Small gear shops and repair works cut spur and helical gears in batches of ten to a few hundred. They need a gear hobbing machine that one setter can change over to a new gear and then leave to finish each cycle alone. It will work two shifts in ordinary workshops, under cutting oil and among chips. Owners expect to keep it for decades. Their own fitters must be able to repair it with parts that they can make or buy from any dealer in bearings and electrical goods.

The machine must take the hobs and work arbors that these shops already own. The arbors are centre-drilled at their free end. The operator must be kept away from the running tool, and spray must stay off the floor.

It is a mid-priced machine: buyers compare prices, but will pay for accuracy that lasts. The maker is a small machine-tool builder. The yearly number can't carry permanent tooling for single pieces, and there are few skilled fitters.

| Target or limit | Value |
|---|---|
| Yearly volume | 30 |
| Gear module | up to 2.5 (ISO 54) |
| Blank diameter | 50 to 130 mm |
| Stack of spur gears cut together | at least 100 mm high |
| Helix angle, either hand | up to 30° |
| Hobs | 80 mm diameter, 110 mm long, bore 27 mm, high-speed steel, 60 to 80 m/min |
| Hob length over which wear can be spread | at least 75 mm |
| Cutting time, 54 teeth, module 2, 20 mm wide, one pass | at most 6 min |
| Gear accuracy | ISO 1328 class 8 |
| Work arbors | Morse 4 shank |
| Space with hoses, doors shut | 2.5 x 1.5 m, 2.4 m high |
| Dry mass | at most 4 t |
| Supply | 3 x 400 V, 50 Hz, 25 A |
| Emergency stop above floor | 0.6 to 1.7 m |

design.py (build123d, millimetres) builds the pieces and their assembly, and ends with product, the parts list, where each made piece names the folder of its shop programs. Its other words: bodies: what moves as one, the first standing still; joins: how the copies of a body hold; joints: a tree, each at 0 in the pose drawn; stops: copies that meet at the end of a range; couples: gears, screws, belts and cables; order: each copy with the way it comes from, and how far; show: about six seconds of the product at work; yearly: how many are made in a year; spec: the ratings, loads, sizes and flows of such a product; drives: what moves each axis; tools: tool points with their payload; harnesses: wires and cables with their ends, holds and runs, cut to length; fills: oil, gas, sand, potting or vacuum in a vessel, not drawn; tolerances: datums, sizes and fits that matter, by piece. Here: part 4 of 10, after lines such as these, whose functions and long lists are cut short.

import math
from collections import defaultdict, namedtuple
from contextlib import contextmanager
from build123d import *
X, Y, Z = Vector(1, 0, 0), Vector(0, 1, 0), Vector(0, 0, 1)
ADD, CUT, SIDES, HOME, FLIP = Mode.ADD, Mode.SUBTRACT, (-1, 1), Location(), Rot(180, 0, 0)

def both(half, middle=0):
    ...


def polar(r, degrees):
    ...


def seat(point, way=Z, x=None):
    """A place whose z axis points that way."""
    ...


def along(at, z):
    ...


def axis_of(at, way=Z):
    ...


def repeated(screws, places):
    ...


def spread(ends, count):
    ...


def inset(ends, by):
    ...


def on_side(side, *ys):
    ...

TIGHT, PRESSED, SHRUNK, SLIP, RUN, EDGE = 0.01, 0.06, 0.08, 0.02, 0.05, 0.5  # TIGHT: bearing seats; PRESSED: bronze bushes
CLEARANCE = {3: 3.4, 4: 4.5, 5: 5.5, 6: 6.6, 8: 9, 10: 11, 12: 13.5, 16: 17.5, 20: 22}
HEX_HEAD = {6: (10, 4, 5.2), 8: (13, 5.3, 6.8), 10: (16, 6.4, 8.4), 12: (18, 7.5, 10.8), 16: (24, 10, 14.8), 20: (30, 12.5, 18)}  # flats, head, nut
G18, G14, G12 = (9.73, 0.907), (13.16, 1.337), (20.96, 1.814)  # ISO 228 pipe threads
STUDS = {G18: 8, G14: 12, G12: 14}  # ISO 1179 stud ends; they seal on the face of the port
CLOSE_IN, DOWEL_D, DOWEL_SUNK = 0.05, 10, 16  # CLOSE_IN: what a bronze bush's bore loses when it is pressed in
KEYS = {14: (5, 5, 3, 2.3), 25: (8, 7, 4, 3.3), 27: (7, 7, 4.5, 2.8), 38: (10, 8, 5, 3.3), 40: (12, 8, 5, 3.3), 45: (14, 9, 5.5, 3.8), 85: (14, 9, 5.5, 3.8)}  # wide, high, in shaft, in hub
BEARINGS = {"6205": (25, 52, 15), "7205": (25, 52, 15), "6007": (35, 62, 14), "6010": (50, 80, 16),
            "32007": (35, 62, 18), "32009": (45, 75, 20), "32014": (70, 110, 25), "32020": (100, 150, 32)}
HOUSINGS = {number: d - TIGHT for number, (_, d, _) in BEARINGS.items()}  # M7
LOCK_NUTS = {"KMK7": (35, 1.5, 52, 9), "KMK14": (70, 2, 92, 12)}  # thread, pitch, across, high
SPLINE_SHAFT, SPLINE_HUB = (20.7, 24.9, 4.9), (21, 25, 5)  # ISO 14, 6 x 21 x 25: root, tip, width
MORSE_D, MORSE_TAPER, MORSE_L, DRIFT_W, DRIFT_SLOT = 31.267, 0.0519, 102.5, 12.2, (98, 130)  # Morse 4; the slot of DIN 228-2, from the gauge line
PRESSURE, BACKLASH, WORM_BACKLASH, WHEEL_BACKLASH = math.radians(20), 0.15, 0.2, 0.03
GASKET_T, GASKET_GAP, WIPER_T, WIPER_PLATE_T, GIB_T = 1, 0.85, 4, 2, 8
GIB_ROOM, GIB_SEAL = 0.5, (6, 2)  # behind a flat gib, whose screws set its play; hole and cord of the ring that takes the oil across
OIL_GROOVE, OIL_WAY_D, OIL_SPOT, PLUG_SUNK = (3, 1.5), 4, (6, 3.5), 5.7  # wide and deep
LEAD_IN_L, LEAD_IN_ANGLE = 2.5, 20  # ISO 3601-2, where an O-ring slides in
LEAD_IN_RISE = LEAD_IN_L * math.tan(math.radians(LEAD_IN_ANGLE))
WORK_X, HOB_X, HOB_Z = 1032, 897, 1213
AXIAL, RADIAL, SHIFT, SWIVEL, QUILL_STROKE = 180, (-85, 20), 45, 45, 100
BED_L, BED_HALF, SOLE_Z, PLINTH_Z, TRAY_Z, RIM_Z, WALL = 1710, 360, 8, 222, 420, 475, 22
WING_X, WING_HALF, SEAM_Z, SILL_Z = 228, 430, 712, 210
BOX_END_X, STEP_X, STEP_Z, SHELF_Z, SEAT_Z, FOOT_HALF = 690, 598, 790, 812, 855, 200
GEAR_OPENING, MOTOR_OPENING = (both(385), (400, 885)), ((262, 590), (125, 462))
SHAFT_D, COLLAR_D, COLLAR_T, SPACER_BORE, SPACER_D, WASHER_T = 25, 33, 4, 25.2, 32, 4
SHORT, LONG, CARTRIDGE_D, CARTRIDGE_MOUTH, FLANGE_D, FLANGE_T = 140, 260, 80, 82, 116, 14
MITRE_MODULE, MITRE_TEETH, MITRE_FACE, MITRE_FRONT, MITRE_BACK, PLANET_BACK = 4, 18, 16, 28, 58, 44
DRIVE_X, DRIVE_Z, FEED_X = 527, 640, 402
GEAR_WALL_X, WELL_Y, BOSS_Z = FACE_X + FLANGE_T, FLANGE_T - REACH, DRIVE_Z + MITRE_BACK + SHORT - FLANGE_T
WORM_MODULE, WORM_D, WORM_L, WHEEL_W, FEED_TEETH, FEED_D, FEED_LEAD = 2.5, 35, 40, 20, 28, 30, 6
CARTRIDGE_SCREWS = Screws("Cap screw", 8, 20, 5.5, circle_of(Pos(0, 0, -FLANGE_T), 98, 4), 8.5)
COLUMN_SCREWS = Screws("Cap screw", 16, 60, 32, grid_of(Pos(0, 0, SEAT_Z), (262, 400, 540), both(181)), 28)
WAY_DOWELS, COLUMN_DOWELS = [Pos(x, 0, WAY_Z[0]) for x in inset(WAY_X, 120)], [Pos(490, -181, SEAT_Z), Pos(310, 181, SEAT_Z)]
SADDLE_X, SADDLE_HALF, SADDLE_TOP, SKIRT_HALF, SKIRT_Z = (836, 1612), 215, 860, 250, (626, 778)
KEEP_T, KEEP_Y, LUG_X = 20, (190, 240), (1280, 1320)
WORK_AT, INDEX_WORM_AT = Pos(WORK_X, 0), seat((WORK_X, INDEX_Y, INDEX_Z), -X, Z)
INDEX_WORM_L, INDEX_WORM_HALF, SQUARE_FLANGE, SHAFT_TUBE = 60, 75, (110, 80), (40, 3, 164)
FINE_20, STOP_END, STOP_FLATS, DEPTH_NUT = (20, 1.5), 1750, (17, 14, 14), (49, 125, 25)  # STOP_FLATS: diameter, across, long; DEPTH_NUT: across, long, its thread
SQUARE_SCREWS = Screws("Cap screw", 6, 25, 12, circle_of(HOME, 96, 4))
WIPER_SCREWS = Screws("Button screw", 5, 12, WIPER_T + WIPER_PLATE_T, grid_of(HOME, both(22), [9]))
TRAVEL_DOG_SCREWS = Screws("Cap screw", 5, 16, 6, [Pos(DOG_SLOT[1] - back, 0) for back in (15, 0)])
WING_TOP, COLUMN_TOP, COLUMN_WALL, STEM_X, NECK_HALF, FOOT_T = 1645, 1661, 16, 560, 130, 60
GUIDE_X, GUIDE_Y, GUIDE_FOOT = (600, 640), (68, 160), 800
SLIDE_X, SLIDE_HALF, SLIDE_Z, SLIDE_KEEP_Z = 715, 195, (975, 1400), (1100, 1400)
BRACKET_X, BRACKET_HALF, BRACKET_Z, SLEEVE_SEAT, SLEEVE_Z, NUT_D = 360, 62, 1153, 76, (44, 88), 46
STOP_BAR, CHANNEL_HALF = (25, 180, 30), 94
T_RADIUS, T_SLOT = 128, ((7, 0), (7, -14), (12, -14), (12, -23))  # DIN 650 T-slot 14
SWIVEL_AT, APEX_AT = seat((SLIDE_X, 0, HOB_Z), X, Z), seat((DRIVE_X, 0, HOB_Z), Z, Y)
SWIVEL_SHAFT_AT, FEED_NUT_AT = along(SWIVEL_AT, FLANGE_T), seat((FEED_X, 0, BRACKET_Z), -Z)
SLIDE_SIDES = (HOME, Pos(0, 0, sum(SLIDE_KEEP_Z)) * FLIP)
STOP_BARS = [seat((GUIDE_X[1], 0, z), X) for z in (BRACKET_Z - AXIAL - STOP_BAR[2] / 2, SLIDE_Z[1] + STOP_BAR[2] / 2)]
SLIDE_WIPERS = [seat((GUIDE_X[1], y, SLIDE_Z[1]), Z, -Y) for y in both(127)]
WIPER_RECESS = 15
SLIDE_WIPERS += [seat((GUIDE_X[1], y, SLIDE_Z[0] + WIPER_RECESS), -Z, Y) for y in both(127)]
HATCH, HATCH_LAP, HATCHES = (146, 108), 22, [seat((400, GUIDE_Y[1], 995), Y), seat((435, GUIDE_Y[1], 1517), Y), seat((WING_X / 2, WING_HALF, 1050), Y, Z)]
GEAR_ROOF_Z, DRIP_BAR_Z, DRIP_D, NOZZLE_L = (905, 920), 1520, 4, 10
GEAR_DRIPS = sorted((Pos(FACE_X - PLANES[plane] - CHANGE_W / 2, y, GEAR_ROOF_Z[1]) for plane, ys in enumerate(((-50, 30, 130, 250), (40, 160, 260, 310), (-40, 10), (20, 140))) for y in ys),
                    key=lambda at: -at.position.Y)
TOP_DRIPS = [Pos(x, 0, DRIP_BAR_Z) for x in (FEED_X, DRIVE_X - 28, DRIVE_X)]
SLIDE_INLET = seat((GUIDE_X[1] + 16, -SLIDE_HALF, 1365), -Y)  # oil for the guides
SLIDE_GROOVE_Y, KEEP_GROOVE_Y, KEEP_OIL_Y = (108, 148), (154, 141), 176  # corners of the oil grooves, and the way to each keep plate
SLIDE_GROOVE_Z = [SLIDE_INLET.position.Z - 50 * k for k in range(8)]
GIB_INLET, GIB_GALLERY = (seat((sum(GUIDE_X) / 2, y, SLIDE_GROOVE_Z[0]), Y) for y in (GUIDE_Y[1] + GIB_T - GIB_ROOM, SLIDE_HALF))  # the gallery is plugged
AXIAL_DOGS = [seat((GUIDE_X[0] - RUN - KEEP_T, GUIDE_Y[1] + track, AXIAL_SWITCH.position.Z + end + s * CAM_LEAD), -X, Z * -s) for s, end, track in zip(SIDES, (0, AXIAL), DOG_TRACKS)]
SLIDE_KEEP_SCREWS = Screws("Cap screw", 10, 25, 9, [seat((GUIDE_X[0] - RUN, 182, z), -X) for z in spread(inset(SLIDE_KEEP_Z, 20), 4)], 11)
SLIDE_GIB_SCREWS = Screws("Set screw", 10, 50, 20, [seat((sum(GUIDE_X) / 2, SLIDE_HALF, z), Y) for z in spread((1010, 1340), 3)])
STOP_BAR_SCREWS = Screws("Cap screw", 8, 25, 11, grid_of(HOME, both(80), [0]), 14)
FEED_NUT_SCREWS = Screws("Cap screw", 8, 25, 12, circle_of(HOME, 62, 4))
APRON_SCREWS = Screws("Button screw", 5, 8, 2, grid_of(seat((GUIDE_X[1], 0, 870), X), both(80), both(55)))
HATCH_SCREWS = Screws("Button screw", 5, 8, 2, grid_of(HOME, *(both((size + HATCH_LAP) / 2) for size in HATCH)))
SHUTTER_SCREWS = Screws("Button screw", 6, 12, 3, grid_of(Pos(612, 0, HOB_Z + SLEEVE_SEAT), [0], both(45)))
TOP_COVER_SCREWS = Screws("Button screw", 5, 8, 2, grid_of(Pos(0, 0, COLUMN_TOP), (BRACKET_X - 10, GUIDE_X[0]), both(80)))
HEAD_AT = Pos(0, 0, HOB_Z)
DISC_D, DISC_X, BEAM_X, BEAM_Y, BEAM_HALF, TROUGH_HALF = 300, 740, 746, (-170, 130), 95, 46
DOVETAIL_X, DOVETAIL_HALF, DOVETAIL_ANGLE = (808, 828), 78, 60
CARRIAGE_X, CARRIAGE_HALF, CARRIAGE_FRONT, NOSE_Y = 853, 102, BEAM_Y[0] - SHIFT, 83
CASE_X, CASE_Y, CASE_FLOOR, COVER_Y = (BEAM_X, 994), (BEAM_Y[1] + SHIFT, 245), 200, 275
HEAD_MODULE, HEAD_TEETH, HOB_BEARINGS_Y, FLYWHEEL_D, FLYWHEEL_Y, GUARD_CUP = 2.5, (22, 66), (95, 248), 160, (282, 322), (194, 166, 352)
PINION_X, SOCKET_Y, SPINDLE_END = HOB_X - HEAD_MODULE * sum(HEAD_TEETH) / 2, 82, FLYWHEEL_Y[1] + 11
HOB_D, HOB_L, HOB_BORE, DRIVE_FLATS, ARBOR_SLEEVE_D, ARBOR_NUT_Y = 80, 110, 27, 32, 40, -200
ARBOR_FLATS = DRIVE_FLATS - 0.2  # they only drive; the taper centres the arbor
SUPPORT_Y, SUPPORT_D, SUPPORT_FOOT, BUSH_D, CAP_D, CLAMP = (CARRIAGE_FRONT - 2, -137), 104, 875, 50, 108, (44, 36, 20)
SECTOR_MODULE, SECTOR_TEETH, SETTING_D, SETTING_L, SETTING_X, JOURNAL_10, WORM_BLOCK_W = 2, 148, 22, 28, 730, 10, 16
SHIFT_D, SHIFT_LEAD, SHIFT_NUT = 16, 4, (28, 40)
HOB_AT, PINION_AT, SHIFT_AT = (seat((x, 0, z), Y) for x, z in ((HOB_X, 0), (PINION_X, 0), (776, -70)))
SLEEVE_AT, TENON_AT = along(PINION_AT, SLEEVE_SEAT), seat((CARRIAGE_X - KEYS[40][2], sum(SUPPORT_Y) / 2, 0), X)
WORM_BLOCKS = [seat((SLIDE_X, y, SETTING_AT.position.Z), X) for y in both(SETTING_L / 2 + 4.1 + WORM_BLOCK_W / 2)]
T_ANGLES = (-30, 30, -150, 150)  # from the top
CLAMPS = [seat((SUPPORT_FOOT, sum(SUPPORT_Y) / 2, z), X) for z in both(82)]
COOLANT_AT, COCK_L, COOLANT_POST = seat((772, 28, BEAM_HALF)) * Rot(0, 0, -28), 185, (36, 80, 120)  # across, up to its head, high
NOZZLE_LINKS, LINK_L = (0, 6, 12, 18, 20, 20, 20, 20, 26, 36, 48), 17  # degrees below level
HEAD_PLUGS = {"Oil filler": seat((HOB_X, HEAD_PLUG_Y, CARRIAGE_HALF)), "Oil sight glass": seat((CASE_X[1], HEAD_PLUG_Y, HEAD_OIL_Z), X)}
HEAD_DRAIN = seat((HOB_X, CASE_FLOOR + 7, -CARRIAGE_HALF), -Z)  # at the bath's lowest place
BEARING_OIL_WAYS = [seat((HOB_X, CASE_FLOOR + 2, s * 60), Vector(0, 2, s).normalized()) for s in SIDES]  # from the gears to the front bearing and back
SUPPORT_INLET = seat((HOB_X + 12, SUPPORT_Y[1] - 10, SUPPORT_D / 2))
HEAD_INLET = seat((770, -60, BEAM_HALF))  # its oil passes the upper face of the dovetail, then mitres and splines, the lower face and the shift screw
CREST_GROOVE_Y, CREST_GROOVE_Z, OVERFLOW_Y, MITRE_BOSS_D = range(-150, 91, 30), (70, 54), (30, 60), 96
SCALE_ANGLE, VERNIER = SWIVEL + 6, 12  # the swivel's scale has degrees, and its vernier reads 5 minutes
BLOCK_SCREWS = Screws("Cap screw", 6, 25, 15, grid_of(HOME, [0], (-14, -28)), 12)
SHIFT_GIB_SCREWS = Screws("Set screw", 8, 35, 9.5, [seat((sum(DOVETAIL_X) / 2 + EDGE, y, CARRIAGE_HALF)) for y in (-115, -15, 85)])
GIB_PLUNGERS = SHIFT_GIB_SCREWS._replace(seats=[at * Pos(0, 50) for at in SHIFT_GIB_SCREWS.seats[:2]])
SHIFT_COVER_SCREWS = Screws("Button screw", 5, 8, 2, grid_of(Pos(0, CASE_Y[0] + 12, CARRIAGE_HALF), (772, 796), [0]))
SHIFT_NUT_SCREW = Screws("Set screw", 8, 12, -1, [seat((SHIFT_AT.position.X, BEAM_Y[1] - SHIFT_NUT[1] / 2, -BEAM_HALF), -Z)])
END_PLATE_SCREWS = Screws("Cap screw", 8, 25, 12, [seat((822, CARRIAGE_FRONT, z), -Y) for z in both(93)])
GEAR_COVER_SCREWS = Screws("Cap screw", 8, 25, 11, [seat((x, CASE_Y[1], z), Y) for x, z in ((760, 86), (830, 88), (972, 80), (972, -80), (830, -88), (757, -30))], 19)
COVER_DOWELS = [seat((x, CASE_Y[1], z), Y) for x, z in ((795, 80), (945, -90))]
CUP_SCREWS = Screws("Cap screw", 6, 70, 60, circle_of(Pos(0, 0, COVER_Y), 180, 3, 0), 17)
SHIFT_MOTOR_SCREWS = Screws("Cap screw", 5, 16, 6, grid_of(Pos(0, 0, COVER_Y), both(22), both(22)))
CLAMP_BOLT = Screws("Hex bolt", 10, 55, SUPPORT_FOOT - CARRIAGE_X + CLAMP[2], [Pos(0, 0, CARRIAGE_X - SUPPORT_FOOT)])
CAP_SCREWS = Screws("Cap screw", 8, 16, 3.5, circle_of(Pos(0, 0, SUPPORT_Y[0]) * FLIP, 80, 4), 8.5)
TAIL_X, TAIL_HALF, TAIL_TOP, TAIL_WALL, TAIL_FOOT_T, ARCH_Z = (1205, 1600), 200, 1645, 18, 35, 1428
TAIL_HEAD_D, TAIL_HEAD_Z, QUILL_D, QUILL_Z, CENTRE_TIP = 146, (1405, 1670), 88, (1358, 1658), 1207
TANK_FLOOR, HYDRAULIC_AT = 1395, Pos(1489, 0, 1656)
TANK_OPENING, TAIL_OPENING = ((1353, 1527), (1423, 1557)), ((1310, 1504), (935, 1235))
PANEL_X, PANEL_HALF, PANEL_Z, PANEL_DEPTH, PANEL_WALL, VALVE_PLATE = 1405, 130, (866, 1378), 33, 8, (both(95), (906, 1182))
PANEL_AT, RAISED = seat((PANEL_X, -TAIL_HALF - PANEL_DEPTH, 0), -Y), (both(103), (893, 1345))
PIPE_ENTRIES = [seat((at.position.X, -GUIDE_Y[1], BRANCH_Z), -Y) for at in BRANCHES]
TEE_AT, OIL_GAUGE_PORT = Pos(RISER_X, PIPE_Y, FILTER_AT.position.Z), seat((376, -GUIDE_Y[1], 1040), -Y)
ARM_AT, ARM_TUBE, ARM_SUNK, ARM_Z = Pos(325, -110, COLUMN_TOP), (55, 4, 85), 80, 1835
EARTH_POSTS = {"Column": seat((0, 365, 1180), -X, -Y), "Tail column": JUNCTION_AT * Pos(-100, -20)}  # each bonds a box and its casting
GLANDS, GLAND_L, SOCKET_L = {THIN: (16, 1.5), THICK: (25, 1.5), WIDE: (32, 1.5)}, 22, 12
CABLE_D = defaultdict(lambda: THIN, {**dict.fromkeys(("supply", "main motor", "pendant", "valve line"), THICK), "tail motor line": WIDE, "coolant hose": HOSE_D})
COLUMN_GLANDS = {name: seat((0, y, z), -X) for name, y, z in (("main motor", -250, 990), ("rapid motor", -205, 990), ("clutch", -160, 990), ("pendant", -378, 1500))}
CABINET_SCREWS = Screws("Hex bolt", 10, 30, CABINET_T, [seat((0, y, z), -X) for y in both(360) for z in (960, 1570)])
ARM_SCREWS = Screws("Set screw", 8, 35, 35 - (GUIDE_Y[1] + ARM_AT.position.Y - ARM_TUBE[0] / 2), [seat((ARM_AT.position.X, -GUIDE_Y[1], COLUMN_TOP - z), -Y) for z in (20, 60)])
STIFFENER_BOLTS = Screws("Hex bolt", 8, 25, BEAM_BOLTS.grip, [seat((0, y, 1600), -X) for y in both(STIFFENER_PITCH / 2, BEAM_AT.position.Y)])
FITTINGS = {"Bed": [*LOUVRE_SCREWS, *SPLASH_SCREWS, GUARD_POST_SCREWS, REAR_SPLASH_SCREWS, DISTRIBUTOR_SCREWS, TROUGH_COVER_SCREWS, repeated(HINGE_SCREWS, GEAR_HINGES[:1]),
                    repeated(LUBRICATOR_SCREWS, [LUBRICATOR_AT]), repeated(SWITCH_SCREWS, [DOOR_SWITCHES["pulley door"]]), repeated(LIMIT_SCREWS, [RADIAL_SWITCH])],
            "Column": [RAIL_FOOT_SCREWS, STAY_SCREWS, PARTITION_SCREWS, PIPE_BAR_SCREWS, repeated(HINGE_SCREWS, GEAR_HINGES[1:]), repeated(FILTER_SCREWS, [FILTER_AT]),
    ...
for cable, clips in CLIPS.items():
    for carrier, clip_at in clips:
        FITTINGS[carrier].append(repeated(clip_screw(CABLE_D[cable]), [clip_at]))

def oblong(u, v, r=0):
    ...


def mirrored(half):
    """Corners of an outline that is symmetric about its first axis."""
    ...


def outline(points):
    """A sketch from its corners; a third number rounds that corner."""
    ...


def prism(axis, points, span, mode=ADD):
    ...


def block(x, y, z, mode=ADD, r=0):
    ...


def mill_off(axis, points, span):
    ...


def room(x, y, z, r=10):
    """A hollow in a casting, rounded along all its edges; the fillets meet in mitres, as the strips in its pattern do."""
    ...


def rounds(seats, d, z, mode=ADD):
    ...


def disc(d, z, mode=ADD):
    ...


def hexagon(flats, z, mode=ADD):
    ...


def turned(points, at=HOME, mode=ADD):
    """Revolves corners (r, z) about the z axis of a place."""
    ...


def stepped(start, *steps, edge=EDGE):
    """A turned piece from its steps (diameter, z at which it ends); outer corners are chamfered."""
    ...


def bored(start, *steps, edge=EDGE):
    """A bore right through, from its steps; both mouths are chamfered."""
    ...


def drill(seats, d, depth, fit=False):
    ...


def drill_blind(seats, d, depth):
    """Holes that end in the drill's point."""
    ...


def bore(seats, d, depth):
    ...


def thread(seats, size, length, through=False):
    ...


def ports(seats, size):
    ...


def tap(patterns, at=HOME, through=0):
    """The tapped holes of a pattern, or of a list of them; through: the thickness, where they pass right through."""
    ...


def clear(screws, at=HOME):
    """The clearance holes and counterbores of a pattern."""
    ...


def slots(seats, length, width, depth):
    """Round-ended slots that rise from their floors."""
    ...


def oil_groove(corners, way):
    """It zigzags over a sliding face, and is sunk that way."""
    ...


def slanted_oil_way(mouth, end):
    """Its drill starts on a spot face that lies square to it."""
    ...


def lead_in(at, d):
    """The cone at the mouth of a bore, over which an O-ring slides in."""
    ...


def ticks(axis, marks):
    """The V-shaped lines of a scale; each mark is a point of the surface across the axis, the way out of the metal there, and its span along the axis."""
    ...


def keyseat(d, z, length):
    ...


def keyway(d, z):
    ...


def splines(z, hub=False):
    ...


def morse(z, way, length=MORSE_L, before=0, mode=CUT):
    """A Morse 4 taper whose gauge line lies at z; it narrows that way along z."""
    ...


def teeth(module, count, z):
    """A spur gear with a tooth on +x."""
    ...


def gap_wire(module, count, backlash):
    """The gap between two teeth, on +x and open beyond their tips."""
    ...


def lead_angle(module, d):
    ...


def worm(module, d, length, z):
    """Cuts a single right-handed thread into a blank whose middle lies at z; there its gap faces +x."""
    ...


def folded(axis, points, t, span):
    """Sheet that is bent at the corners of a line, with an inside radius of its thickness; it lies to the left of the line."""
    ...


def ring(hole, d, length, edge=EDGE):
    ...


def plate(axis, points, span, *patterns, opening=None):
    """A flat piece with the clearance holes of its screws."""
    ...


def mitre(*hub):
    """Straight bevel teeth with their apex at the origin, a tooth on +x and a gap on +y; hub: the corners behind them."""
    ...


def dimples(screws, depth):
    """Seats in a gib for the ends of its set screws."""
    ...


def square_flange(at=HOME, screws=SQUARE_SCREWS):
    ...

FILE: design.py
# -------------------- hob column and slide
def column_casting():
    """T-shaped in plan: the wing closes the change gears' room from above, and the stem carries the guides."""
    inner_x, inner_y = inset((0, WING_X), COLUMN_WALL), WING_HALF - COLUMN_WALL
    stem = GUIDE_Y[1] - COLUMN_WALL - 2
    with BuildPart() as part:
        block((0, WING_X), both(WING_HALF), (SEAM_Z + 1, WING_TOP))
        fillet(part.edges().filter_by(Axis.X).group_by(Axis.Z)[-1], 40)
        fillet([edge for face in part.faces().filter_by(Axis.X) for edge in face.edges() if edge.center().Z > SEAM_Z + 2], 8)
        prism(Z, mirrored([(WING_X - 20, GUIDE_Y[1]), (STEM_X, GUIDE_Y[1], 8), (STEM_X, NECK_HALF), (GUIDE_X[0], NECK_HALF)]), (SEAT_Z, COLUMN_TOP))
        block(GUIDE_X, both(GUIDE_Y[1]), (GUIDE_FOOT, COLUMN_TOP))
        block((WING_X - 20, STEP_X - 25), both(FOOT_HALF), (SEAT_Z, SEAT_Z + FOOT_T), r=10)
        block((GEAR_WALL_X - 1, STEP_X), (-BED_HALF - 1, WING_HALF), (SEAM_Z, SHELF_Z + 1), CUT)
        block((GEAR_WALL_X - 1, STEP_X), both(FOOT_HALF + 1), (SEAM_Z, SEAT_Z), CUT)
        # Rooms, ribs and core holes
        block((WALL, GEAR_WALL_X - 1), both(WING_HALF - WALL), (SEAM_Z, SEAT_Z), CUT)
        block((WALL, inner_x[1]), both(WING_HALF - WALL), (SEAM_Z, GEAR_ROOF_Z[0]), CUT, 10)
        prism(X, oblong(*GEAR_OPENING, 20), (0, WALL), CUT)
        for z in ((GEAR_ROOF_Z[1], 1262), (1276, WING_TOP - COLUMN_WALL)):
            room(inner_x, both(inner_y), z, 24)
        for y in (-270, 0, 270):
            block(inset(inner_x, 40), both(80, y), (900 if y < 0 else 1250, 1280), CUT, 30)
        prism(X, oblong((-125, 60), (955, 1050), 15), (inner_x[1] - 30, WING_X + 20), CUT)
        prism(X, oblong(both(140), (1462, 1560), 30), (inner_x[1] - 30, WING_X + 20), CUT)
        prism(Z, mirrored([(WING_X, stem, 15), (STEM_X - 20, stem, 15), (STEM_X - 20, NECK_HALF - 22), (GUIDE_X[0] - 15, NECK_HALF - 22, 15)]), (SEAT_Z, COLUMN_TOP - 95), CUT)
        prism(Z, mirrored([(ARM_AT.position.X + 50, stem, 15), (STEM_X - 20, stem, 15)]), (SEAT_Z, COLUMN_TOP - COLUMN_WALL), CUT)
        block((WING_X, STEM_X - 40), (-60, stem), (SEAT_Z, COLUMN_TOP - COLUMN_WALL), CUT, 15)
        for z in (1060, 1262, 1440):
            block((WING_X - 5, STEM_X - 10), both(stem + 5), (z, z + 14))
        block((WING_X + 35, STEM_X), both(NECK_HALF - 22), (SEAT_Z, 1500), CUT, 15)
        block((432, 484), (4 - stem, 24 - stem), (SEAT_Z, 1500), CUT, 8)
        block((BRACKET_X - 10, GUIDE_X[1] + 20), both(GUIDE_Y[0]), (GUIDE_FOOT, COLUMN_TOP), CUT, 10)
        for at in HATCHES:
            extrude(at * outline(oblong(*(both(size / 2) for size in HATCH), 20)), COLUMN_WALL + 3, dir=-Y, mode=CUT)
    return part.part


def make_column(casting=None):
    roof = GEAR_ROOF_Z[1] - GEAR_ROOF_Z[0]
    with BuildPart() as part:
        add(casting or column_casting())
        clear(COLUMN_SCREWS)
        bore([at * FLIP for at in COLUMN_DOWELS], DOWEL_D, FOOT_T)
        bore([ARM_AT], ARM_TUBE[0] + 0.3, ARM_SUNK)
        bore([ARM_AT], 45, ARM_SUNK + COLUMN_WALL)
        drill(PIPE_ENTRIES, 6.5, COLUMN_WALL + 3)
        bore([along(at, -roof) * FLIP for at in GEAR_DRIPS], DRIP_D, roof)
        for cable, at in COLUMN_GLANDS.items():
            thread([at], GLANDS[CABLE_D[cable]], COLUMN_WALL, True)
        thread([OIL_GAUGE_PORT], G18, COLUMN_WALL + 3, True)
        thread([EARTH_POSTS["Column"]], 6, 10)
        tap([CABINET_SCREWS, STIFFENER_BOLTS], through=COLUMN_WALL)
        tap(ARM_SCREWS, through=GUIDE_Y[1] + ARM_AT.position.Y - 20)
        tap([repeated(STOP_BAR_SCREWS, STOP_BARS), repeated(HATCH_SCREWS, HATCHES), APRON_SCREWS, TOP_COVER_SCREWS, *FITTINGS["Column"]])
    return part.part


def make_stop_bar():
    return plate(Z, oblong(both(STOP_BAR[1] / 2), both(STOP_BAR[2] / 2)), (0, STOP_BAR[0]), STOP_BAR_SCREWS)


def make_apron():
    return plate(X, oblong(both(STOP_BAR[1] / 2), (GUIDE_FOOT, BRACKET_Z - AXIAL - STOP_BAR[2] - 1), 4), (GUIDE_X[1], GUIDE_X[1] + APRON_SCREWS.grip), APRON_SCREWS)


def make_hatch_cover():
    return plate(Z, oblong(*(both(size / 2 + HATCH_LAP) for size in HATCH), 8), (0, HATCH_SCREWS.grip), HATCH_SCREWS)


def make_shutter():
    """It rides on the slide behind the top cover, and closes the column's slot as the slide goes down"""
    foot, face = HOB_Z + SLEEVE_SEAT, GUIDE_X[1] - 2
    with BuildPart() as part:
        folded(Y, [(face - 38, foot), (face, foot), (face, SLIDE_Z[1] + AXIAL + 20)], SHUTTER_SCREWS.grip, both(GUIDE_Y[0] - 2))
        clear(SHUTTER_SCREWS)
    return part.part


def make_drip_nozzle():
    with BuildPart() as part:
        stepped(-20, (DRIP_D, 0), (8, NOZZLE_L))
        disc(2, (-20, NOZZLE_L), CUT)
    return part.part


def make_top_cover():
    with BuildPart() as part:
        folded(Y, [(BRACKET_X - 22, COLUMN_TOP), (GUIDE_X[1] + 2, COLUMN_TOP), (GUIDE_X[1] + 2, SLIDE_Z[1] + STOP_BAR[2] + 1)], TOP_COVER_SCREWS.grip, both(STOP_BAR[1] / 2))
        rounds([ARM_AT], ARM_TUBE[0] + 6, (-5, 5), CUT)
        clear(TOP_COVER_SCREWS)
    return part.part


def make_drip_bar():
    t, (left, right) = TOP_COVER_SCREWS.grip, inset((FEED_X, DRIVE_X), -30)
    with BuildPart() as part:
        folded(Y, [(left, COLUMN_TOP), (left, DRIP_BAR_Z - t), (right, DRIP_BAR_Z - t), (right, COLUMN_TOP)], t, both(12))
        bore(TOP_DRIPS, DRIP_D, t)
    return part.part


def slide_casting():
    """The bracket reaches into the column, to spline shaft and feed screw."""
    with BuildPart() as part:
        block((GUIDE_X[0] - RUN, SLIDE_X), both(SLIDE_HALF), SLIDE_Z)
        chamfer(part.edges().filter_by(Axis.Z).group_by(Axis.X)[-1], 20)
        block((STEM_X, GUIDE_X[1]), (-GUIDE_Y[1] - SLIP, GUIDE_Y[1] + GIB_T), SLIDE_Z, CUT)
        block((STEM_X, GUIDE_X[1] + STOP_BAR[0] + 3), both(CHANNEL_HALF), (SLIDE_Z[0], BRACKET_Z), CUT)
        block((GUIDE_X[1] - 2, GUIDE_X[1] + STOP_BAR[0] + 3), both(GUIDE_Y[1] + GIB_T), (SLIDE_Z[0], SLIDE_Z[0] + WIPER_RECESS), CUT)
        block((BRACKET_X, GUIDE_X[1] + 20), both(BRACKET_HALF), (BRACKET_Z, HOB_Z + SLEEVE_SEAT), r=15)
    return part.part

def make_hob_slide(casting=None):
    sleeve_seat = along(APEX_AT, SLEEVE_SEAT)
    with BuildPart() as part:
        add(casting or slide_casting())
        turned([(T_RADIUS + s * half, z) for s in SIDES for half, z in T_SLOT[::s]], SWIVEL_AT, CUT)
        bore([SWIVEL_AT * Pos(0, T_RADIUS)], 34, -T_SLOT[-1][1])
        vernier = [polar(DISC_D / 2, angle) for angle in spread(both((VERNIER - 1) / 2, 90), VERNIER + 1)]
        ticks(Z, [((SLIDE_X, y), (1, 0), (HOB_Z + z - 2, HOB_Z + z + (16 if 2 * k == VERNIER else 7 if k % 3 else 11))) for k, (y, z) in enumerate(vernier)])
        bore([SWIVEL_AT], CARTRIDGE_D, SLIDE_X - DRIVE_X - 10)
        lead_in(SWIVEL_AT, CARTRIDGE_D)
        bore([sleeve_seat], CARTRIDGE_D, SLEEVE_SEAT + 44)
        bore([sleeve_seat], 28, HOB_Z + SLEEVE_SEAT - BRACKET_Z)
        bore([FEED_NUT_AT], NUT_D, HOB_Z + SLEEVE_SEAT - BRACKET_Z)
        ports([SLIDE_INLET], G18)
        # One gallery feeds the guides' faces, their flanks and the keep plates.
        gallery_x, _, gallery_z = SLIDE_INLET.position
        drill([SLIDE_INLET], 6, SLIDE_HALF + KEEP_OIL_Y + 4)
        for s in SIDES:
            drill([seat((GUIDE_X[1], s * SLIDE_GROOVE_Y[0], gallery_z), -X)], OIL_WAY_D, gallery_x - GUIDE_X[1])
            drill([seat((GUIDE_X[0] - RUN, s * KEEP_OIL_Y, gallery_z), -X)], 5, gallery_x - GUIDE_X[0])
            oil_groove([(GUIDE_X[1], s * SLIDE_GROOVE_Y[k % 2], z) for k, z in enumerate(SLIDE_GROOVE_Z)], X)
        slanted_oil_way((sum(GUIDE_X) / 2, -GUIDE_Y[1], gallery_z), (sum(GUIDE_X) / 2 + KEEP_OIL_Y - GUIDE_Y[1], -KEEP_OIL_Y, gallery_z))
        wall, top = GUIDE_Y[1] + GIB_T, SLIDE_Z[1]
        drill([GIB_GALLERY], 5, SLIDE_HALF - wall)
        mill_off(X, [(wall - LEAD_IN_RISE, top - 2 * LEAD_IN_L), (wall + 2 * LEAD_IN_RISE, top + LEAD_IN_L), (wall - LEAD_IN_RISE, top + LEAD_IN_L)], (GUIDE_X[0] - 1, GUIDE_X[1]))  # leads the gib's ring in
        tap(SLIDE_GIB_SCREWS, through=SLIDE_HALF - wall)
        tap([repeated(SLIDE_KEEP_SCREWS, SLIDE_SIDES), repeated(WIPER_SCREWS, SLIDE_WIPERS), SHUTTER_SCREWS])
        for screws, at in ((CARTRIDGE_SCREWS, SWIVEL_SHAFT_AT), (SQUARE_SCREWS, sleeve_seat), (FEED_NUT_SCREWS, FEED_NUT_AT), *((BLOCK_SCREWS, at) for at in WORM_BLOCKS)):
            tap(screws, at)
    return part.part


def make_slide_gib():
    """The ring round its oil hole is squeezed by a quarter."""
    hole, cord = GIB_SEAL
    with BuildPart() as part:
        block(inset(GUIDE_X, 2.5), (GUIDE_Y[1] + SLIP, GIB_INLET.position.Y), SLIDE_Z)
        drill([GIB_INLET], hole + 2 * cord, 0.75 * cord - GIB_ROOM)
        drill([GIB_INLET], 5, GIB_T - GIB_ROOM - SLIP)
        oil_groove([(sum(GUIDE_X) / 2 + 10 * (0, 1, 0, -1)[k % 4], GUIDE_Y[1] + SLIP, z) for k, z in enumerate(SLIDE_GROOVE_Z)], Y)
        dimples(SLIDE_GIB_SCREWS, 3 - GIB_ROOM)
    return part.part


def make_slide_keep_plate():
    """Two slanted holes lead the oil under the joint to its groove; it has them at both ends, and so fits either side."""
    face, ends = GUIDE_X[0] - RUN, (SLIDE_GROOVE_Z[0], sum(SLIDE_KEEP_Z) - SLIDE_GROOVE_Z[0])
    half = (KEEP_OIL_Y - KEEP_GROOVE_Y[0]) / 2
    with BuildPart() as part:
        block((face - KEEP_T, face), (NECK_HALF + 5, SLIDE_HALF), SLIDE_KEEP_Z)
        oil_groove([(face, KEEP_GROOVE_Y[k % 2], z) for k, z in enumerate(spread(ends, 7))], -X)
        for z in ends:
            for y in (KEEP_OIL_Y, KEEP_GROOVE_Y[0]):
                slanted_oil_way((face, y, z), (face - half, KEEP_OIL_Y - half, z))
        clear(SLIDE_KEEP_SCREWS)
        tap(repeated(TRAVEL_DOG_SCREWS, [*AXIAL_DOGS, AXIAL_DOGS[1] * Pos(80, 0)]))  # a second place for the lower dog, for strokes under 90
    return part.part


def make_feed_nut():
    with BuildPart() as part:
        stepped(-48, (NUT_D - RUN, 0), (78, FEED_NUT_SCREWS.grip))
        bored(-48, (FEED_D, FEED_NUT_SCREWS.grip))
        clear(FEED_NUT_SCREWS)
    return part.part


def make_sliding_mitre():
    """Its splined sleeve runs in two bearings, and the shaft slides through it."""
    r, (start, end) = BEARINGS["6007"][0] / 2, SLEEVE_Z
    with BuildPart() as part:
        mitre((21, start - 2), (21, start), (r + TIGHT / 2, start), (r + TIGHT / 2, end - 3), (r - 1.5, end - 3), (r - 1.5, end), (r, end), (r, end + 9), (r - 1, end + 10), (0, end + 10))
        splines((MITRE_FRONT, end + 10), hub=True)
    return part.part


def make_sleeve_housing():
    (start, end), (_, d, width) = SLEEVE_Z, BEARINGS["6007"]
    with BuildPart() as part:
        stepped(start, (CARTRIDGE_D - SLIP, SLEEVE_SEAT), (SQUARE_FLANGE[0], end))
        bored(start, (d - TIGHT, start + width), (56, end - width), (d - TIGHT, end))
        square_flange(Pos(0, 0, SLEEVE_SEAT))
    return part.part


def make_sleeve_spacer():
    return ring(35.2, 42, SLEEVE_Z[1] - SLEEVE_Z[0] - 2 * BEARINGS["6007"][2])


# -------------------- hob head
def dovetail(x, grow=0):
    return DOVETAIL_HALF + grow - (DOVETAIL_X[1] - x) / math.tan(math.radians(DOVETAIL_ANGLE))


def swivel_casting():
    face = HEAD_AT.inverse() * SWIVEL_AT
    with BuildPart() as part:
        rounds([face], DISC_D - 20, (0, BEAM_X - SLIDE_X + 1))
        block((SLIDE_X, BEAM_X + 1), both(DISC_D), both(BEAM_HALF), Mode.INTERSECT)
        rounds([face], DISC_D, (0, DISC_X - SLIDE_X))
        prism(Y, mirrored([(BEAM_X, BEAM_HALF), (DOVETAIL_X[0], BEAM_HALF), *((x, dovetail(x)) for x in DOVETAIL_X)]), BEAM_Y)
        block((BEAM_X - 3, DOVETAIL_X[1]), (SLEEVE_SEAT, DISC_D), both(TROUGH_HALF), CUT)
        block((BEAM_X - 3, DOVETAIL_X[1]), (BEAM_Y[1], DISC_D), both(BEAM_HALF), CUT)
        room((BEAM_X + 16, CARRIAGE_X), (BEAM_Y[0] + 16, -58), both(TROUGH_HALF))
        rounds([PINION_AT], MITRE_BOSS_D, (SLEEVE_Z[0] - 14, SLEEVE_SEAT))
    return part.part


def make_swivel_body(casting=None):
    """Its rim has the scale above and the teeth for the setting worm below."""
    face, step = HEAD_AT.inverse() * SWIVEL_AT, 360 / SECTOR_TEETH
    slant = Vector(0, math.tan(math.radians(lead_angle(SECTOR_MODULE, SETTING_D))), 1)
    gap = Solid.extrude(Face(gap_wire(SECTOR_MODULE, SECTOR_TEETH, BACKLASH)).translate(slant * (SLIDE_X - SETTING_X - 1)), slant * (DISC_X - SLIDE_X + 2))
    with BuildPart() as part:
        add(casting or swivel_casting())
        add([along(face, SETTING_X - SLIDE_X) * Rot(0, 0, 180 + (k + 0.5) * step) * gap for k in range(-22, 22)], mode=CUT)
        ticks(X, [(polar(DISC_D / 2, angle), polar(1, angle), (SLIDE_X - 1, SLIDE_X + (6 if angle % 5 else 9 if angle % 10 else 13))) for angle in range(90 - SCALE_ANGLE, 91 + SCALE_ANGLE)])
        bore([face * FLIP], FLANGE_D, FLANGE_T + 1)
        bore([face * FLIP], 84, PINION_X + MITRE_BOSS_D / 2 + 1 - SLIDE_X)
        bore([SLEEVE_AT], CARTRIDGE_D, SLEEVE_SEAT - 10)
        bore([SLEEVE_AT], 30, SLEEVE_SEAT + 60)
        bore([along(SHIFT_AT, BEAM_Y[1])], *SHIFT_NUT)
        drill([along(SHIFT_AT, BEAM_Y[1] - SHIFT_NUT[1])], SHIFT_D + 2, 2 * SHIFT + 10)
        drill([face * Pos(*polar(T_RADIUS, angle), DISC_X - SLIDE_X) for angle in T_ANGLES], CLEARANCE[12], DISC_X - SLIDE_X)
        thread([COOLANT_AT], 12, 18)
        ports([HEAD_INLET], G18)
        crest, (outer, inner) = DOVETAIL_X[1], CREST_GROOVE_Z
        drill([HEAD_INLET], 6, BEAM_HALF - inner + 3)
        drill([seat((crest, HEAD_INLET.position.Y, inner), X)], 5, crest - HEAD_INLET.position.X)
        for s in SIDES:
            oil_groove([(crest, y, s * CREST_GROOVE_Z[k % 2]) for k, y in enumerate(CREST_GROOVE_Y)], -X)
            drill_blind([seat((crest, y, s * outer), X) for y in CREST_GROOVE_Y[2:5:2]], 3, 13)  # these come out on the flank
        slanted_oil_way((crest, OVERFLOW_Y[0], outer), (crest - 34, OVERFLOW_Y[0], outer - 34))
        oil_groove([(crest, 0, 6 - TROUGH_HALF), (crest, 0, -inner)], -X)
        slanted_oil_way((crest, OVERFLOW_Y[1], -inner), (SHIFT_AT.position.X + 6, OVERFLOW_Y[1], SHIFT_AT.position.Z + 3))
        tap(SQUARE_SCREWS, SLEEVE_AT)
        tap(SHIFT_NUT_SCREW, through=13)
    return part.part


def make_t_bolt():
    with BuildPart() as part:
        block(both(11), both(11), (T_SLOT[1][1] - 8, T_SLOT[1][1]))
        disc(12, (T_SLOT[1][1], T_SLOT[1][1] + 55))
    return part.part


def make_setting_worm():
    """One turn of the key on its square tilts the head by 2.43 degrees."""
    half = SETTING_L / 2
    with BuildPart() as part:
        stepped(-half - 22, (JOURNAL_10 - RUN, -half - 4), (16, -half), (SETTING_D + 2 * SECTOR_MODULE, half), (16, half + 4), (JOURNAL_10 - RUN, half + 40))
        worm(SECTOR_MODULE, SETTING_D, SETTING_L, 0)
        with Locations(Z * (half + 40)), PolarLocations(7, 4):
            Box(6, 10, 24, mode=CUT)
    return part.part


def make_worm_block():
    with BuildPart() as part:
        block(both(WORM_BLOCK_W / 2), (-36, 9), (0, BLOCK_SCREWS.grip + BLOCK_SCREWS.sunk))
        bore([seat((WORM_BLOCK_W / 2, 0, SETTING_X - SLIDE_X), X)], JOURNAL_10, WORM_BLOCK_W)
        clear(BLOCK_SCREWS)
    return part.part


def carriage_casting():
    mouth = DOVETAIL_X[0] + 1
    with BuildPart() as part:
        block((mouth, CARRIAGE_X), (CARRIAGE_FRONT, CASE_Y[0]), both(CARRIAGE_HALF))
        prism(Y, mirrored([(CARRIAGE_X, 62), (HOB_X + 52, 50, 44)]), (NOSE_Y, CASE_Y[0]))
        prism(Z, [(HOB_X + 42, NOSE_Y), (HOB_X + 54, NOSE_Y), (HOB_X + 54, NOSE_Y + 18)], both(62), CUT)  # clears the largest blank at full shift
        prism(Y, [*((x, dovetail(x, GIB_T)) for x in DOVETAIL_X), *((x, -dovetail(x, RUN)) for x in DOVETAIL_X[::-1])], (CARRIAGE_FRONT, CASE_Y[0]), CUT)
        block((mouth, DOVETAIL_X[1] + 3), (CARRIAGE_FRONT, CASE_Y[0]), both(TROUGH_HALF), CUT)
        rounds([PINION_AT], MITRE_BOSS_D + 6, (CARRIAGE_FRONT, CASE_Y[0]), CUT)
        block((mouth, DOVETAIL_X[1] + 3), (CASE_Y[0] - 30, CASE_Y[0]), both(DOVETAIL_HALF + GIB_T + 3), CUT)  # run-out for the cutter
        prism(Y, case_outline(), CASE_Y)
    return part.part


def case_outline():
    return mirrored([(CASE_X[0], CARRIAGE_HALF, 10), (CASE_X[1], CARRIAGE_HALF, 35)])


def make_carriage(casting=None):
    rear = lambda at: [along(at, CASE_Y[1])]
    nose = [along(HOB_AT, NOSE_Y) * FLIP]
    with BuildPart() as part:
        add(casting or carriage_casting())
        for at, count in zip((PINION_AT, HOB_AT), HEAD_TEETH):
            bore(rear(at), HEAD_MODULE * (count + 2) + 4, CASE_Y[1] - CASE_FLOOR)
        bore(nose, HOUSINGS["32009"], HOB_BEARINGS_Y[0] + BEARINGS["32009"][2] - NOSE_Y)
        bore(nose, 66, CASE_FLOOR - NOSE_Y)
        bore(rear(PINION_AT), HOUSINGS["6205"], CASE_Y[1] - CASE_FLOOR + BEARINGS["6205"][2] + 7)
        bore(rear(PINION_AT), 30, CASE_Y[1] - CASE_Y[0])
        bore(rear(SHIFT_AT), 28, 8.1)
        bore(rear(SHIFT_AT), SHIFT_D + 2, CASE_Y[1] - CASE_Y[0])
        bore(COVER_DOWELS, DOWEL_D, 14)
        drill(BEARING_OIL_WAYS, 6, 68)
        slots([TENON_AT], 36, KEYS[40][0], KEYS[40][2])
        thread(list(HEAD_PLUGS.values()), G12, 32, True)
        thread([HEAD_DRAIN], G18, 18, True)
        tap([SHIFT_GIB_SCREWS, GIB_PLUNGERS], through=25)
        tap([END_PLATE_SCREWS, SHIFT_COVER_SCREWS, GEAR_COVER_SCREWS, repeated(CLAMP_BOLT, CLAMPS)])
    return part.part


SHIFT_GIB_AT = Pos(DOVETAIL_X[1] - 8, 0, dovetail(DOVETAIL_X[1] - 8, SLIP)) * Rot(0, DOVETAIL_ANGLE - 90, 0)


def make_shift_gib():
    with BuildPart() as part:
        block(both(8), (CARRIAGE_FRONT + 1, CASE_Y[0] - 32), (0, 6.5))
        for screws in (SHIFT_GIB_SCREWS, GIB_PLUNGERS):
            dimples(repeated(screws, [SHIFT_GIB_AT.inverse()]), 7)
    return part.part


def make_gib_plunger():
    with BuildPart() as part:
        stepped(GIB_PLUNGERS.grip - GIB_PLUNGERS.length, (GIB_PLUNGERS.d, GIB_PLUNGERS.grip), (25, 32))
        hexagon(17, (32, 38))
    return part.part


def make_shift_cover():
    """It keeps chips off spline and screw, between beam and gear case"""
    return plate(Z, oblong((BEAM_X + 13, DOVETAIL_X[0] + 1), (BEAM_Y[1] - SHIFT, CASE_FLOOR), 4), (CARRIAGE_HALF, CARRIAGE_HALF + SHIFT_COVER_SCREWS.grip), SHIFT_COVER_SCREWS)


def make_end_plate():
    return plate(Y, oblong((DOVETAIL_X[0] - 28, HOB_X - CAP_D / 2 - 2), both(CARRIAGE_HALF + 4), 8), (CARRIAGE_FRONT - END_PLATE_SCREWS.grip, CARRIAGE_FRONT), END_PLATE_SCREWS)


def make_gear_cover():
    """It carries bearings, so it lies metal to metal on the gear case, with flange sealant."""
    with BuildPart() as part:
        prism(Y, case_outline(), (CASE_Y[1], COVER_Y))
        bore([along(HOB_AT, COVER_Y)], HOUSINGS["32009"], COVER_Y - HOB_BEARINGS_Y[1])
        drill([along(HOB_AT, CASE_Y[1]) * FLIP], 66, HOB_BEARINGS_Y[1] - CASE_Y[1])
        bore([along(PINION_AT, CASE_Y[1]) * FLIP], HOUSINGS["6205"], BEARINGS["6205"][2] + 0.3)
        drill([along(SHIFT_AT, COVER_Y)], 14, COVER_Y - CASE_Y[1])
        bore([along(at, COVER_Y - CASE_Y[1]) for at in COVER_DOWELS], DOWEL_D, COVER_Y - CASE_Y[1])
        clear(GEAR_COVER_SCREWS)
        tap(CUP_SCREWS, HOB_AT)
        tap(SHIFT_MOTOR_SCREWS, SHIFT_AT)
    return part.part


def make_pinion_shaft():
    start, end, teeth_y = MITRE_FRONT - SHIFT - 3, SLEEVE_Z[1] + SHIFT + 14, inset((CASE_FLOOR, CASE_Y[1]), 4)
    with BuildPart() as part:
        stepped(start - 3, (20, start), (SPLINE_SHAFT[1], end), (20, end + 5), (SPLINE_SHAFT[1], CASE_Y[0] - 5),
                (SHAFT_D + TIGHT, CASE_FLOOR), (SPACER_D, CASE_Y[1]), (SHAFT_D + TIGHT, CASE_Y[1] + 14))
        teeth(HEAD_MODULE, HEAD_TEETH[0], teeth_y)
        splines((start, end))
    return part.part


def make_hob_spindle():
    """Morse 4 socket with a DIN 2201 drive slot."""
    rear = HOB_BEARINGS_Y[1] + BEARINGS["32009"][2]
    with BuildPart() as part:
        stepped(SOCKET_Y - 12, (55, HOB_BEARINGS_Y[0]), (45 + TIGHT, rear - 1), (40 - SLIP, FLYWHEEL_Y[1] - 3), (32, FLYWHEEL_Y[1]), (LOCK_NUTS["KMK7"][0], SPINDLE_END))
        morse(SOCKET_Y, 1, MORSE_L + 4, before=12)
        drill([Pos(0, 0, SPINDLE_END)], 17, SPINDLE_END - SOCKET_Y)
        mill_off(Z, oblong(both(30), both(DRIVE_FLATS / 2)), (SOCKET_Y - 12, SOCKET_Y - 2))
        keyseat(45, (CASE_FLOOR + HOB_BEARINGS_Y[1]) / 2, 36)
        keyseat(40, (rear + FLYWHEEL_Y[1]) / 2, 36)
    return part.part


def make_spindle_spacer():
    """Its length sets the preload of the spindle's bearings."""
    return ring(45.2, 54, CASE_FLOOR + 2 - HOB_BEARINGS_Y[0] - BEARINGS["32009"][2])


def make_spindle_gear():
    y = CASE_FLOOR + 2, HOB_BEARINGS_Y[1]
    with BuildPart() as part:
        teeth(HEAD_MODULE, HEAD_TEETH[1], inset((CASE_FLOOR, CASE_Y[1]), 6))
        stepped(y[0], (62, CASE_Y[1] - 1), (54, y[1]))
        bored(y[0], (45, y[1]))
        keyway(45, y)
    return part.part


def make_flywheel():
    y = HOB_BEARINGS_Y[1] + BEARINGS["32009"][2], FLYWHEEL_Y[1]
    with BuildPart() as part:
        stepped(y[0], (55, FLYWHEEL_Y[0]), (FLYWHEEL_D, y[1]), edge=1)
        bored(y[0], (40, y[1]))
        keyway(40, y)
    return part.part


def make_flywheel_guard():
    d, hollow, end = GUARD_CUP
    with BuildPart() as part:
        turned([(hollow / 2, COVER_Y), (d / 2, COVER_Y), (d / 2, end - 1), (d / 2 - 1, end), (0, end), (0, end - 5), (hollow / 2, end - 5)])
        clear(CUP_SCREWS)
    return part.part


def make_hob_arbor():
    """Morse 4 shank; takes hobs of bore 27."""
    with BuildPart() as part:
        stepped(ARBOR_NUT_Y - 26, (FINE_20[0], ARBOR_NUT_Y + 1), (17.5, ARBOR_NUT_Y + 4), (HOB_BORE - TIGHT, HOB_L / 2), (44, SOCKET_Y - 3))
        morse(SOCKET_Y, 1, before=3, mode=ADD)
        for s in SIDES:
            block(both(22), on_side(s, ARBOR_FLATS / 2, 25), (SOCKET_Y - 16, SOCKET_Y - 3), CUT)
        keyseat(HOB_BORE, 0, 100)
        thread([Pos(0, 0, SOCKET_Y + MORSE_L)], 16, 30)
    return part.part


def make_arbor_sleeve():
    return ring(HOB_BORE, ARBOR_SLEEVE_D - RUN, -ARBOR_NUT_Y - HOB_L / 2)


def make_drawbar():
    with BuildPart() as part:
        stepped(SOCKET_Y + MORSE_L - 24, (16, SPINDLE_END + 1))
        hexagon(HEX_HEAD[16][0], (SPINDLE_END, SPINDLE_END + HEX_HEAD[16][1]))
    return part.part


def make_hob():
    pitch, root = math.pi * HEAD_MODULE, HOB_D / 2 - 2.5 * HEAD_MODULE
    rack = [(r, k * pitch + z) for k in range(-6, 7) for r, z in ((root, -3.1), (HOB_D / 2, -0.8), (HOB_D / 2, 0.8), (root, 3.1))]
    with BuildPart() as part:
        turned([(HOB_BORE / 2, -HOB_L / 2), (24, -HOB_L / 2), (24, rack[0][1]), *rack, (24, rack[-1][1]), (24, HOB_L / 2), (HOB_BORE / 2, HOB_L / 2)])
        for angle in range(0, 360, 30):
            prism(Z, [polar(29, angle), polar(42, angle), polar(42, angle + 12), polar(29, angle + 5)], both(HOB_L / 2), CUT)
        keyway(HOB_BORE, both(HOB_L / 2))
    return part.part


def support_outline():
    r = SUPPORT_D / 2
    return mirrored([(CARRIAGE_X, CARRIAGE_HALF), (SUPPORT_FOOT, CARRIAGE_HALF), (SUPPORT_FOOT, r, 11), (HOB_X + r, r, 30)])


def make_outboard_support():
    """It slides off its tenon for a hob change."""
    with BuildPart() as part:
        prism(Y, support_outline(), SUPPORT_Y)
        mill_off(Y, oblong((CARRIAGE_X - 1, CARRIAGE_X + KEYS[40][3]), both(KEYS[40][0] / 2 + SLIP)), SUPPORT_Y)
        bore([along(HOB_AT, SUPPORT_Y[0]) * FLIP], BUSH_D, SUPPORT_Y[1] - SUPPORT_Y[0])
        drill(CLAMPS, CLEARANCE[CLAMP_BOLT.d], SUPPORT_FOOT - CARRIAGE_X)
        ports([SUPPORT_INLET], G18)
        drill([SUPPORT_INLET], 5, 34)
        tap(CAP_SCREWS, HOB_AT)
    return part.part


def make_outboard_bush():
    y = SUPPORT_INLET.position.Y
    with BuildPart() as part:
        stepped(ARBOR_NUT_Y + 3, (BUSH_D + PRESSED, y - 3), (BUSH_D - 3, y + 3), (BUSH_D + PRESSED, SUPPORT_Y[1]))
        bored(ARBOR_NUT_Y + 3, (ARBOR_SLEEVE_D + CLOSE_IN, SUPPORT_Y[1]))
        drill([seat((BUSH_D / 2, 0, y), X)], 3, 6)
    return part.part


def make_support_cap():
    front = SUPPORT_Y[0] - CAP_SCREWS.grip - CAP_SCREWS.sunk
    with BuildPart() as part:
        stepped(front, (CAP_D, SUPPORT_Y[0]), edge=1.5)
        bored(front, (46, SUPPORT_Y[0]))
        clear(CAP_SCREWS)
    return part.part


def make_support_clamp():
    with BuildPart() as part:
        block(both(CLAMP[0] / 2), both(CLAMP[1] / 2), (0, CLAMP[2]), r=8)
        chamfer(part.edges().group_by(Axis.Z)[-1], 3)
        drill([Pos(0, 0, CLAMP[2])], CLEARANCE[CLAMP_BOLT.d], CLAMP[2])
    return part.part


def make_shift_nut():
    d, length = SHIFT_NUT
    with BuildPart() as part:
        stepped(-length, (d + PRESSED, -length / 2 - 4.5), (d - 4, -length / 2 + 4.5), (d + PRESSED, 0))
        bored(-length, (SHIFT_D, 0))
    return part.part


def make_shift_screw():
    """Its collar runs between gear case and cover; the motor's tang lies in its slot."""
    end = CASE_Y[1] + 16
    with BuildPart() as part:
        stepped(BEAM_Y[1] - SHIFT_NUT[1] - SHIFT, (SHIFT_D, CASE_Y[0] + 1), (11, CASE_Y[0] + 7), (SHIFT_D + 2 - RUN, CASE_Y[1] - 8 - RUN), (26, CASE_Y[1] - RUN), (12, end))
        mill_off(Z, oblong(both(8), both(2.05)), (end - 7, end))
    return part.part


def make_shift_motor():
    """Its limit switches break each direction 1 mm before the carriage's stop."""
    with BuildPart() as part:
        block(both(29), both(29), (COVER_Y, COVER_Y + SHIFT_MOTOR_SCREWS.grip), r=6)
        stepped(COVER_Y, (52, COVER_Y + 50), (48, COVER_Y + 105), edge=1)
        disc(12 + RUN, (COVER_Y, COVER_Y + 20), CUT)
        clear(SHIFT_MOTOR_SCREWS)
    return part.part


def make_shift_motor_shaft():
    with BuildPart() as part:
        disc(12, (CASE_Y[1] + 17, COVER_Y + 19.9))
        block(both(5.5), both(2), (CASE_Y[1] + 10, CASE_Y[1] + 17))
    return part.part


def make_coolant_post():
    across, neck, high = COOLANT_POST
    with BuildPart() as part:
        stepped(-16, (12, -3), (9, 0), (20, neck + 1))
        block(both(across / 2), both(across / 2), (neck, high), r=4)
        ports([Pos(0, 0, high)], G12)
        ports([seat((across / 2, 0, high - 24), X)], G14)
        drill_blind([Pos(0, 0, high)], 14, 28)
    return part.part


def make_coolant_cock():
    with BuildPart() as part:
        stepped(-STUDS[G12], (G12[0], 0), (24, 22), (34, 62), (24, 120), (30, COCK_L), edge=2)
        for z in (0, 68, 100):
            hexagon(30, (z, z + 14))
        disc(7, (-STUDS[G12], COCK_L), CUT)
        rounds([seat((0, 0, 45), -Y)], 14, (10, 22))
        prism(Y, [(-10, 35, 8), (90, 41, 3), (90, 49, 3), (-10, 55, 8)], (-26, -22))
    return part.part


def nozzle_links():
    """The place of each link of the jointed hose, on the post."""
    point, seats = Vector(COOLANT_POST[0] / 2 + 14, 0, COOLANT_POST[2] - 24), []
    for angle in NOZZLE_LINKS:
        seats.append(seat(point, X.rotate(Axis.Y, angle), Y))
        point += axis_of(seats[-1]) * LINK_L
    return seats


def make_hose_socket():
    with BuildPart() as part:
        stepped(-14 - STUDS[G14], (G14[0], -14), (16, 0), (26, 10), (18, LINK_L), edge=2)
        hexagon(22, (-14, -5))
        disc(8, (-14 - STUDS[G14], LINK_L), CUT)
    return part.part


def make_jointed_hose():
    first, *links, last = nozzle_links()
    with BuildPart() as part:
        for at in links:
            turned([(4, -3), (8, -3), (12.5, 4), (12.5, 8), (7, LINK_L + 3), (4, LINK_L + 3)], at)
        rounds([first], 40, (0, LINK_L), CUT)
        rounds([last], 40, (0, LINK_L), CUT)
    return part.part


def make_nozzle():
    with BuildPart() as part:
        turned([(4, 0), (10, 0), (13, 5), (13, 14), (10, 18), (7, 46), (4, 46)])
    return part.part


# -------------------- tail column
def tail_casting():
    """Its top is the hydraulic tank; the valves and hoses lie below."""
    inner_x, inner_y, head = (TAIL_X[0] + 30, TAIL_X[1] - TAIL_WALL), both(TAIL_HALF - TAIL_WALL), TAIL_HEAD_D / 2
    with BuildPart() as part:
        prism(Z, mirrored([(WORK_X, head - 1), (TAIL_X[0] - 20, head - 1, 20), (TAIL_X[0] + 20, TAIL_HALF, 8), (TAIL_X[1], TAIL_HALF, 14)]), (SADDLE_TOP, TAIL_TOP))
        prism(Y, [(WORK_X, SADDLE_TOP), (TAIL_X[0], SADDLE_TOP), (TAIL_X[0], ARCH_Z, 45), (WORK_X, ARCH_Z)], both(TAIL_HALF), CUT)
        prism(Y, [(TAIL_X[1] - 70, TAIL_TOP), (TAIL_X[1], TAIL_TOP - 30), (TAIL_X[1], TAIL_TOP)], both(TAIL_HALF), CUT)
        rounds([WORK_AT], TAIL_HEAD_D, TAIL_HEAD_Z)
        rounds([HYDRAULIC_AT], 200, (-45, 0))
        room(inner_x, inner_y, (TANK_FLOOR, TAIL_TOP - 36), 14)
        room((inner_x[0], HYDRAULIC_AT.position.X - 100), inset(inner_y, 1), (TANK_FLOOR + 40, TAIL_TOP - TAIL_WALL))
        room((WORK_X + head, inner_x[0] + 30), both(head - TAIL_WALL), (ARCH_Z + TAIL_WALL, TAIL_TOP - WALL))
        room(inner_x, inner_y, (SADDLE_TOP + TAIL_FOOT_T, TANK_FLOOR - TAIL_WALL))
        block(inset(inner_x, 60), both(110), (SADDLE_TOP, SADDLE_TOP + TAIL_FOOT_T), CUT, 30)
        prism(Y, oblong(both(100, PANEL_X), inset(RAISED[1], 14), 12), (-TAIL_HALF, inner_y[0] + 1), CUT)
        for opening in (TANK_OPENING, TAIL_OPENING):
            prism(Y, oblong(*opening, 15), (inner_y[1] - 5, TAIL_HALF), CUT)
    return part.part
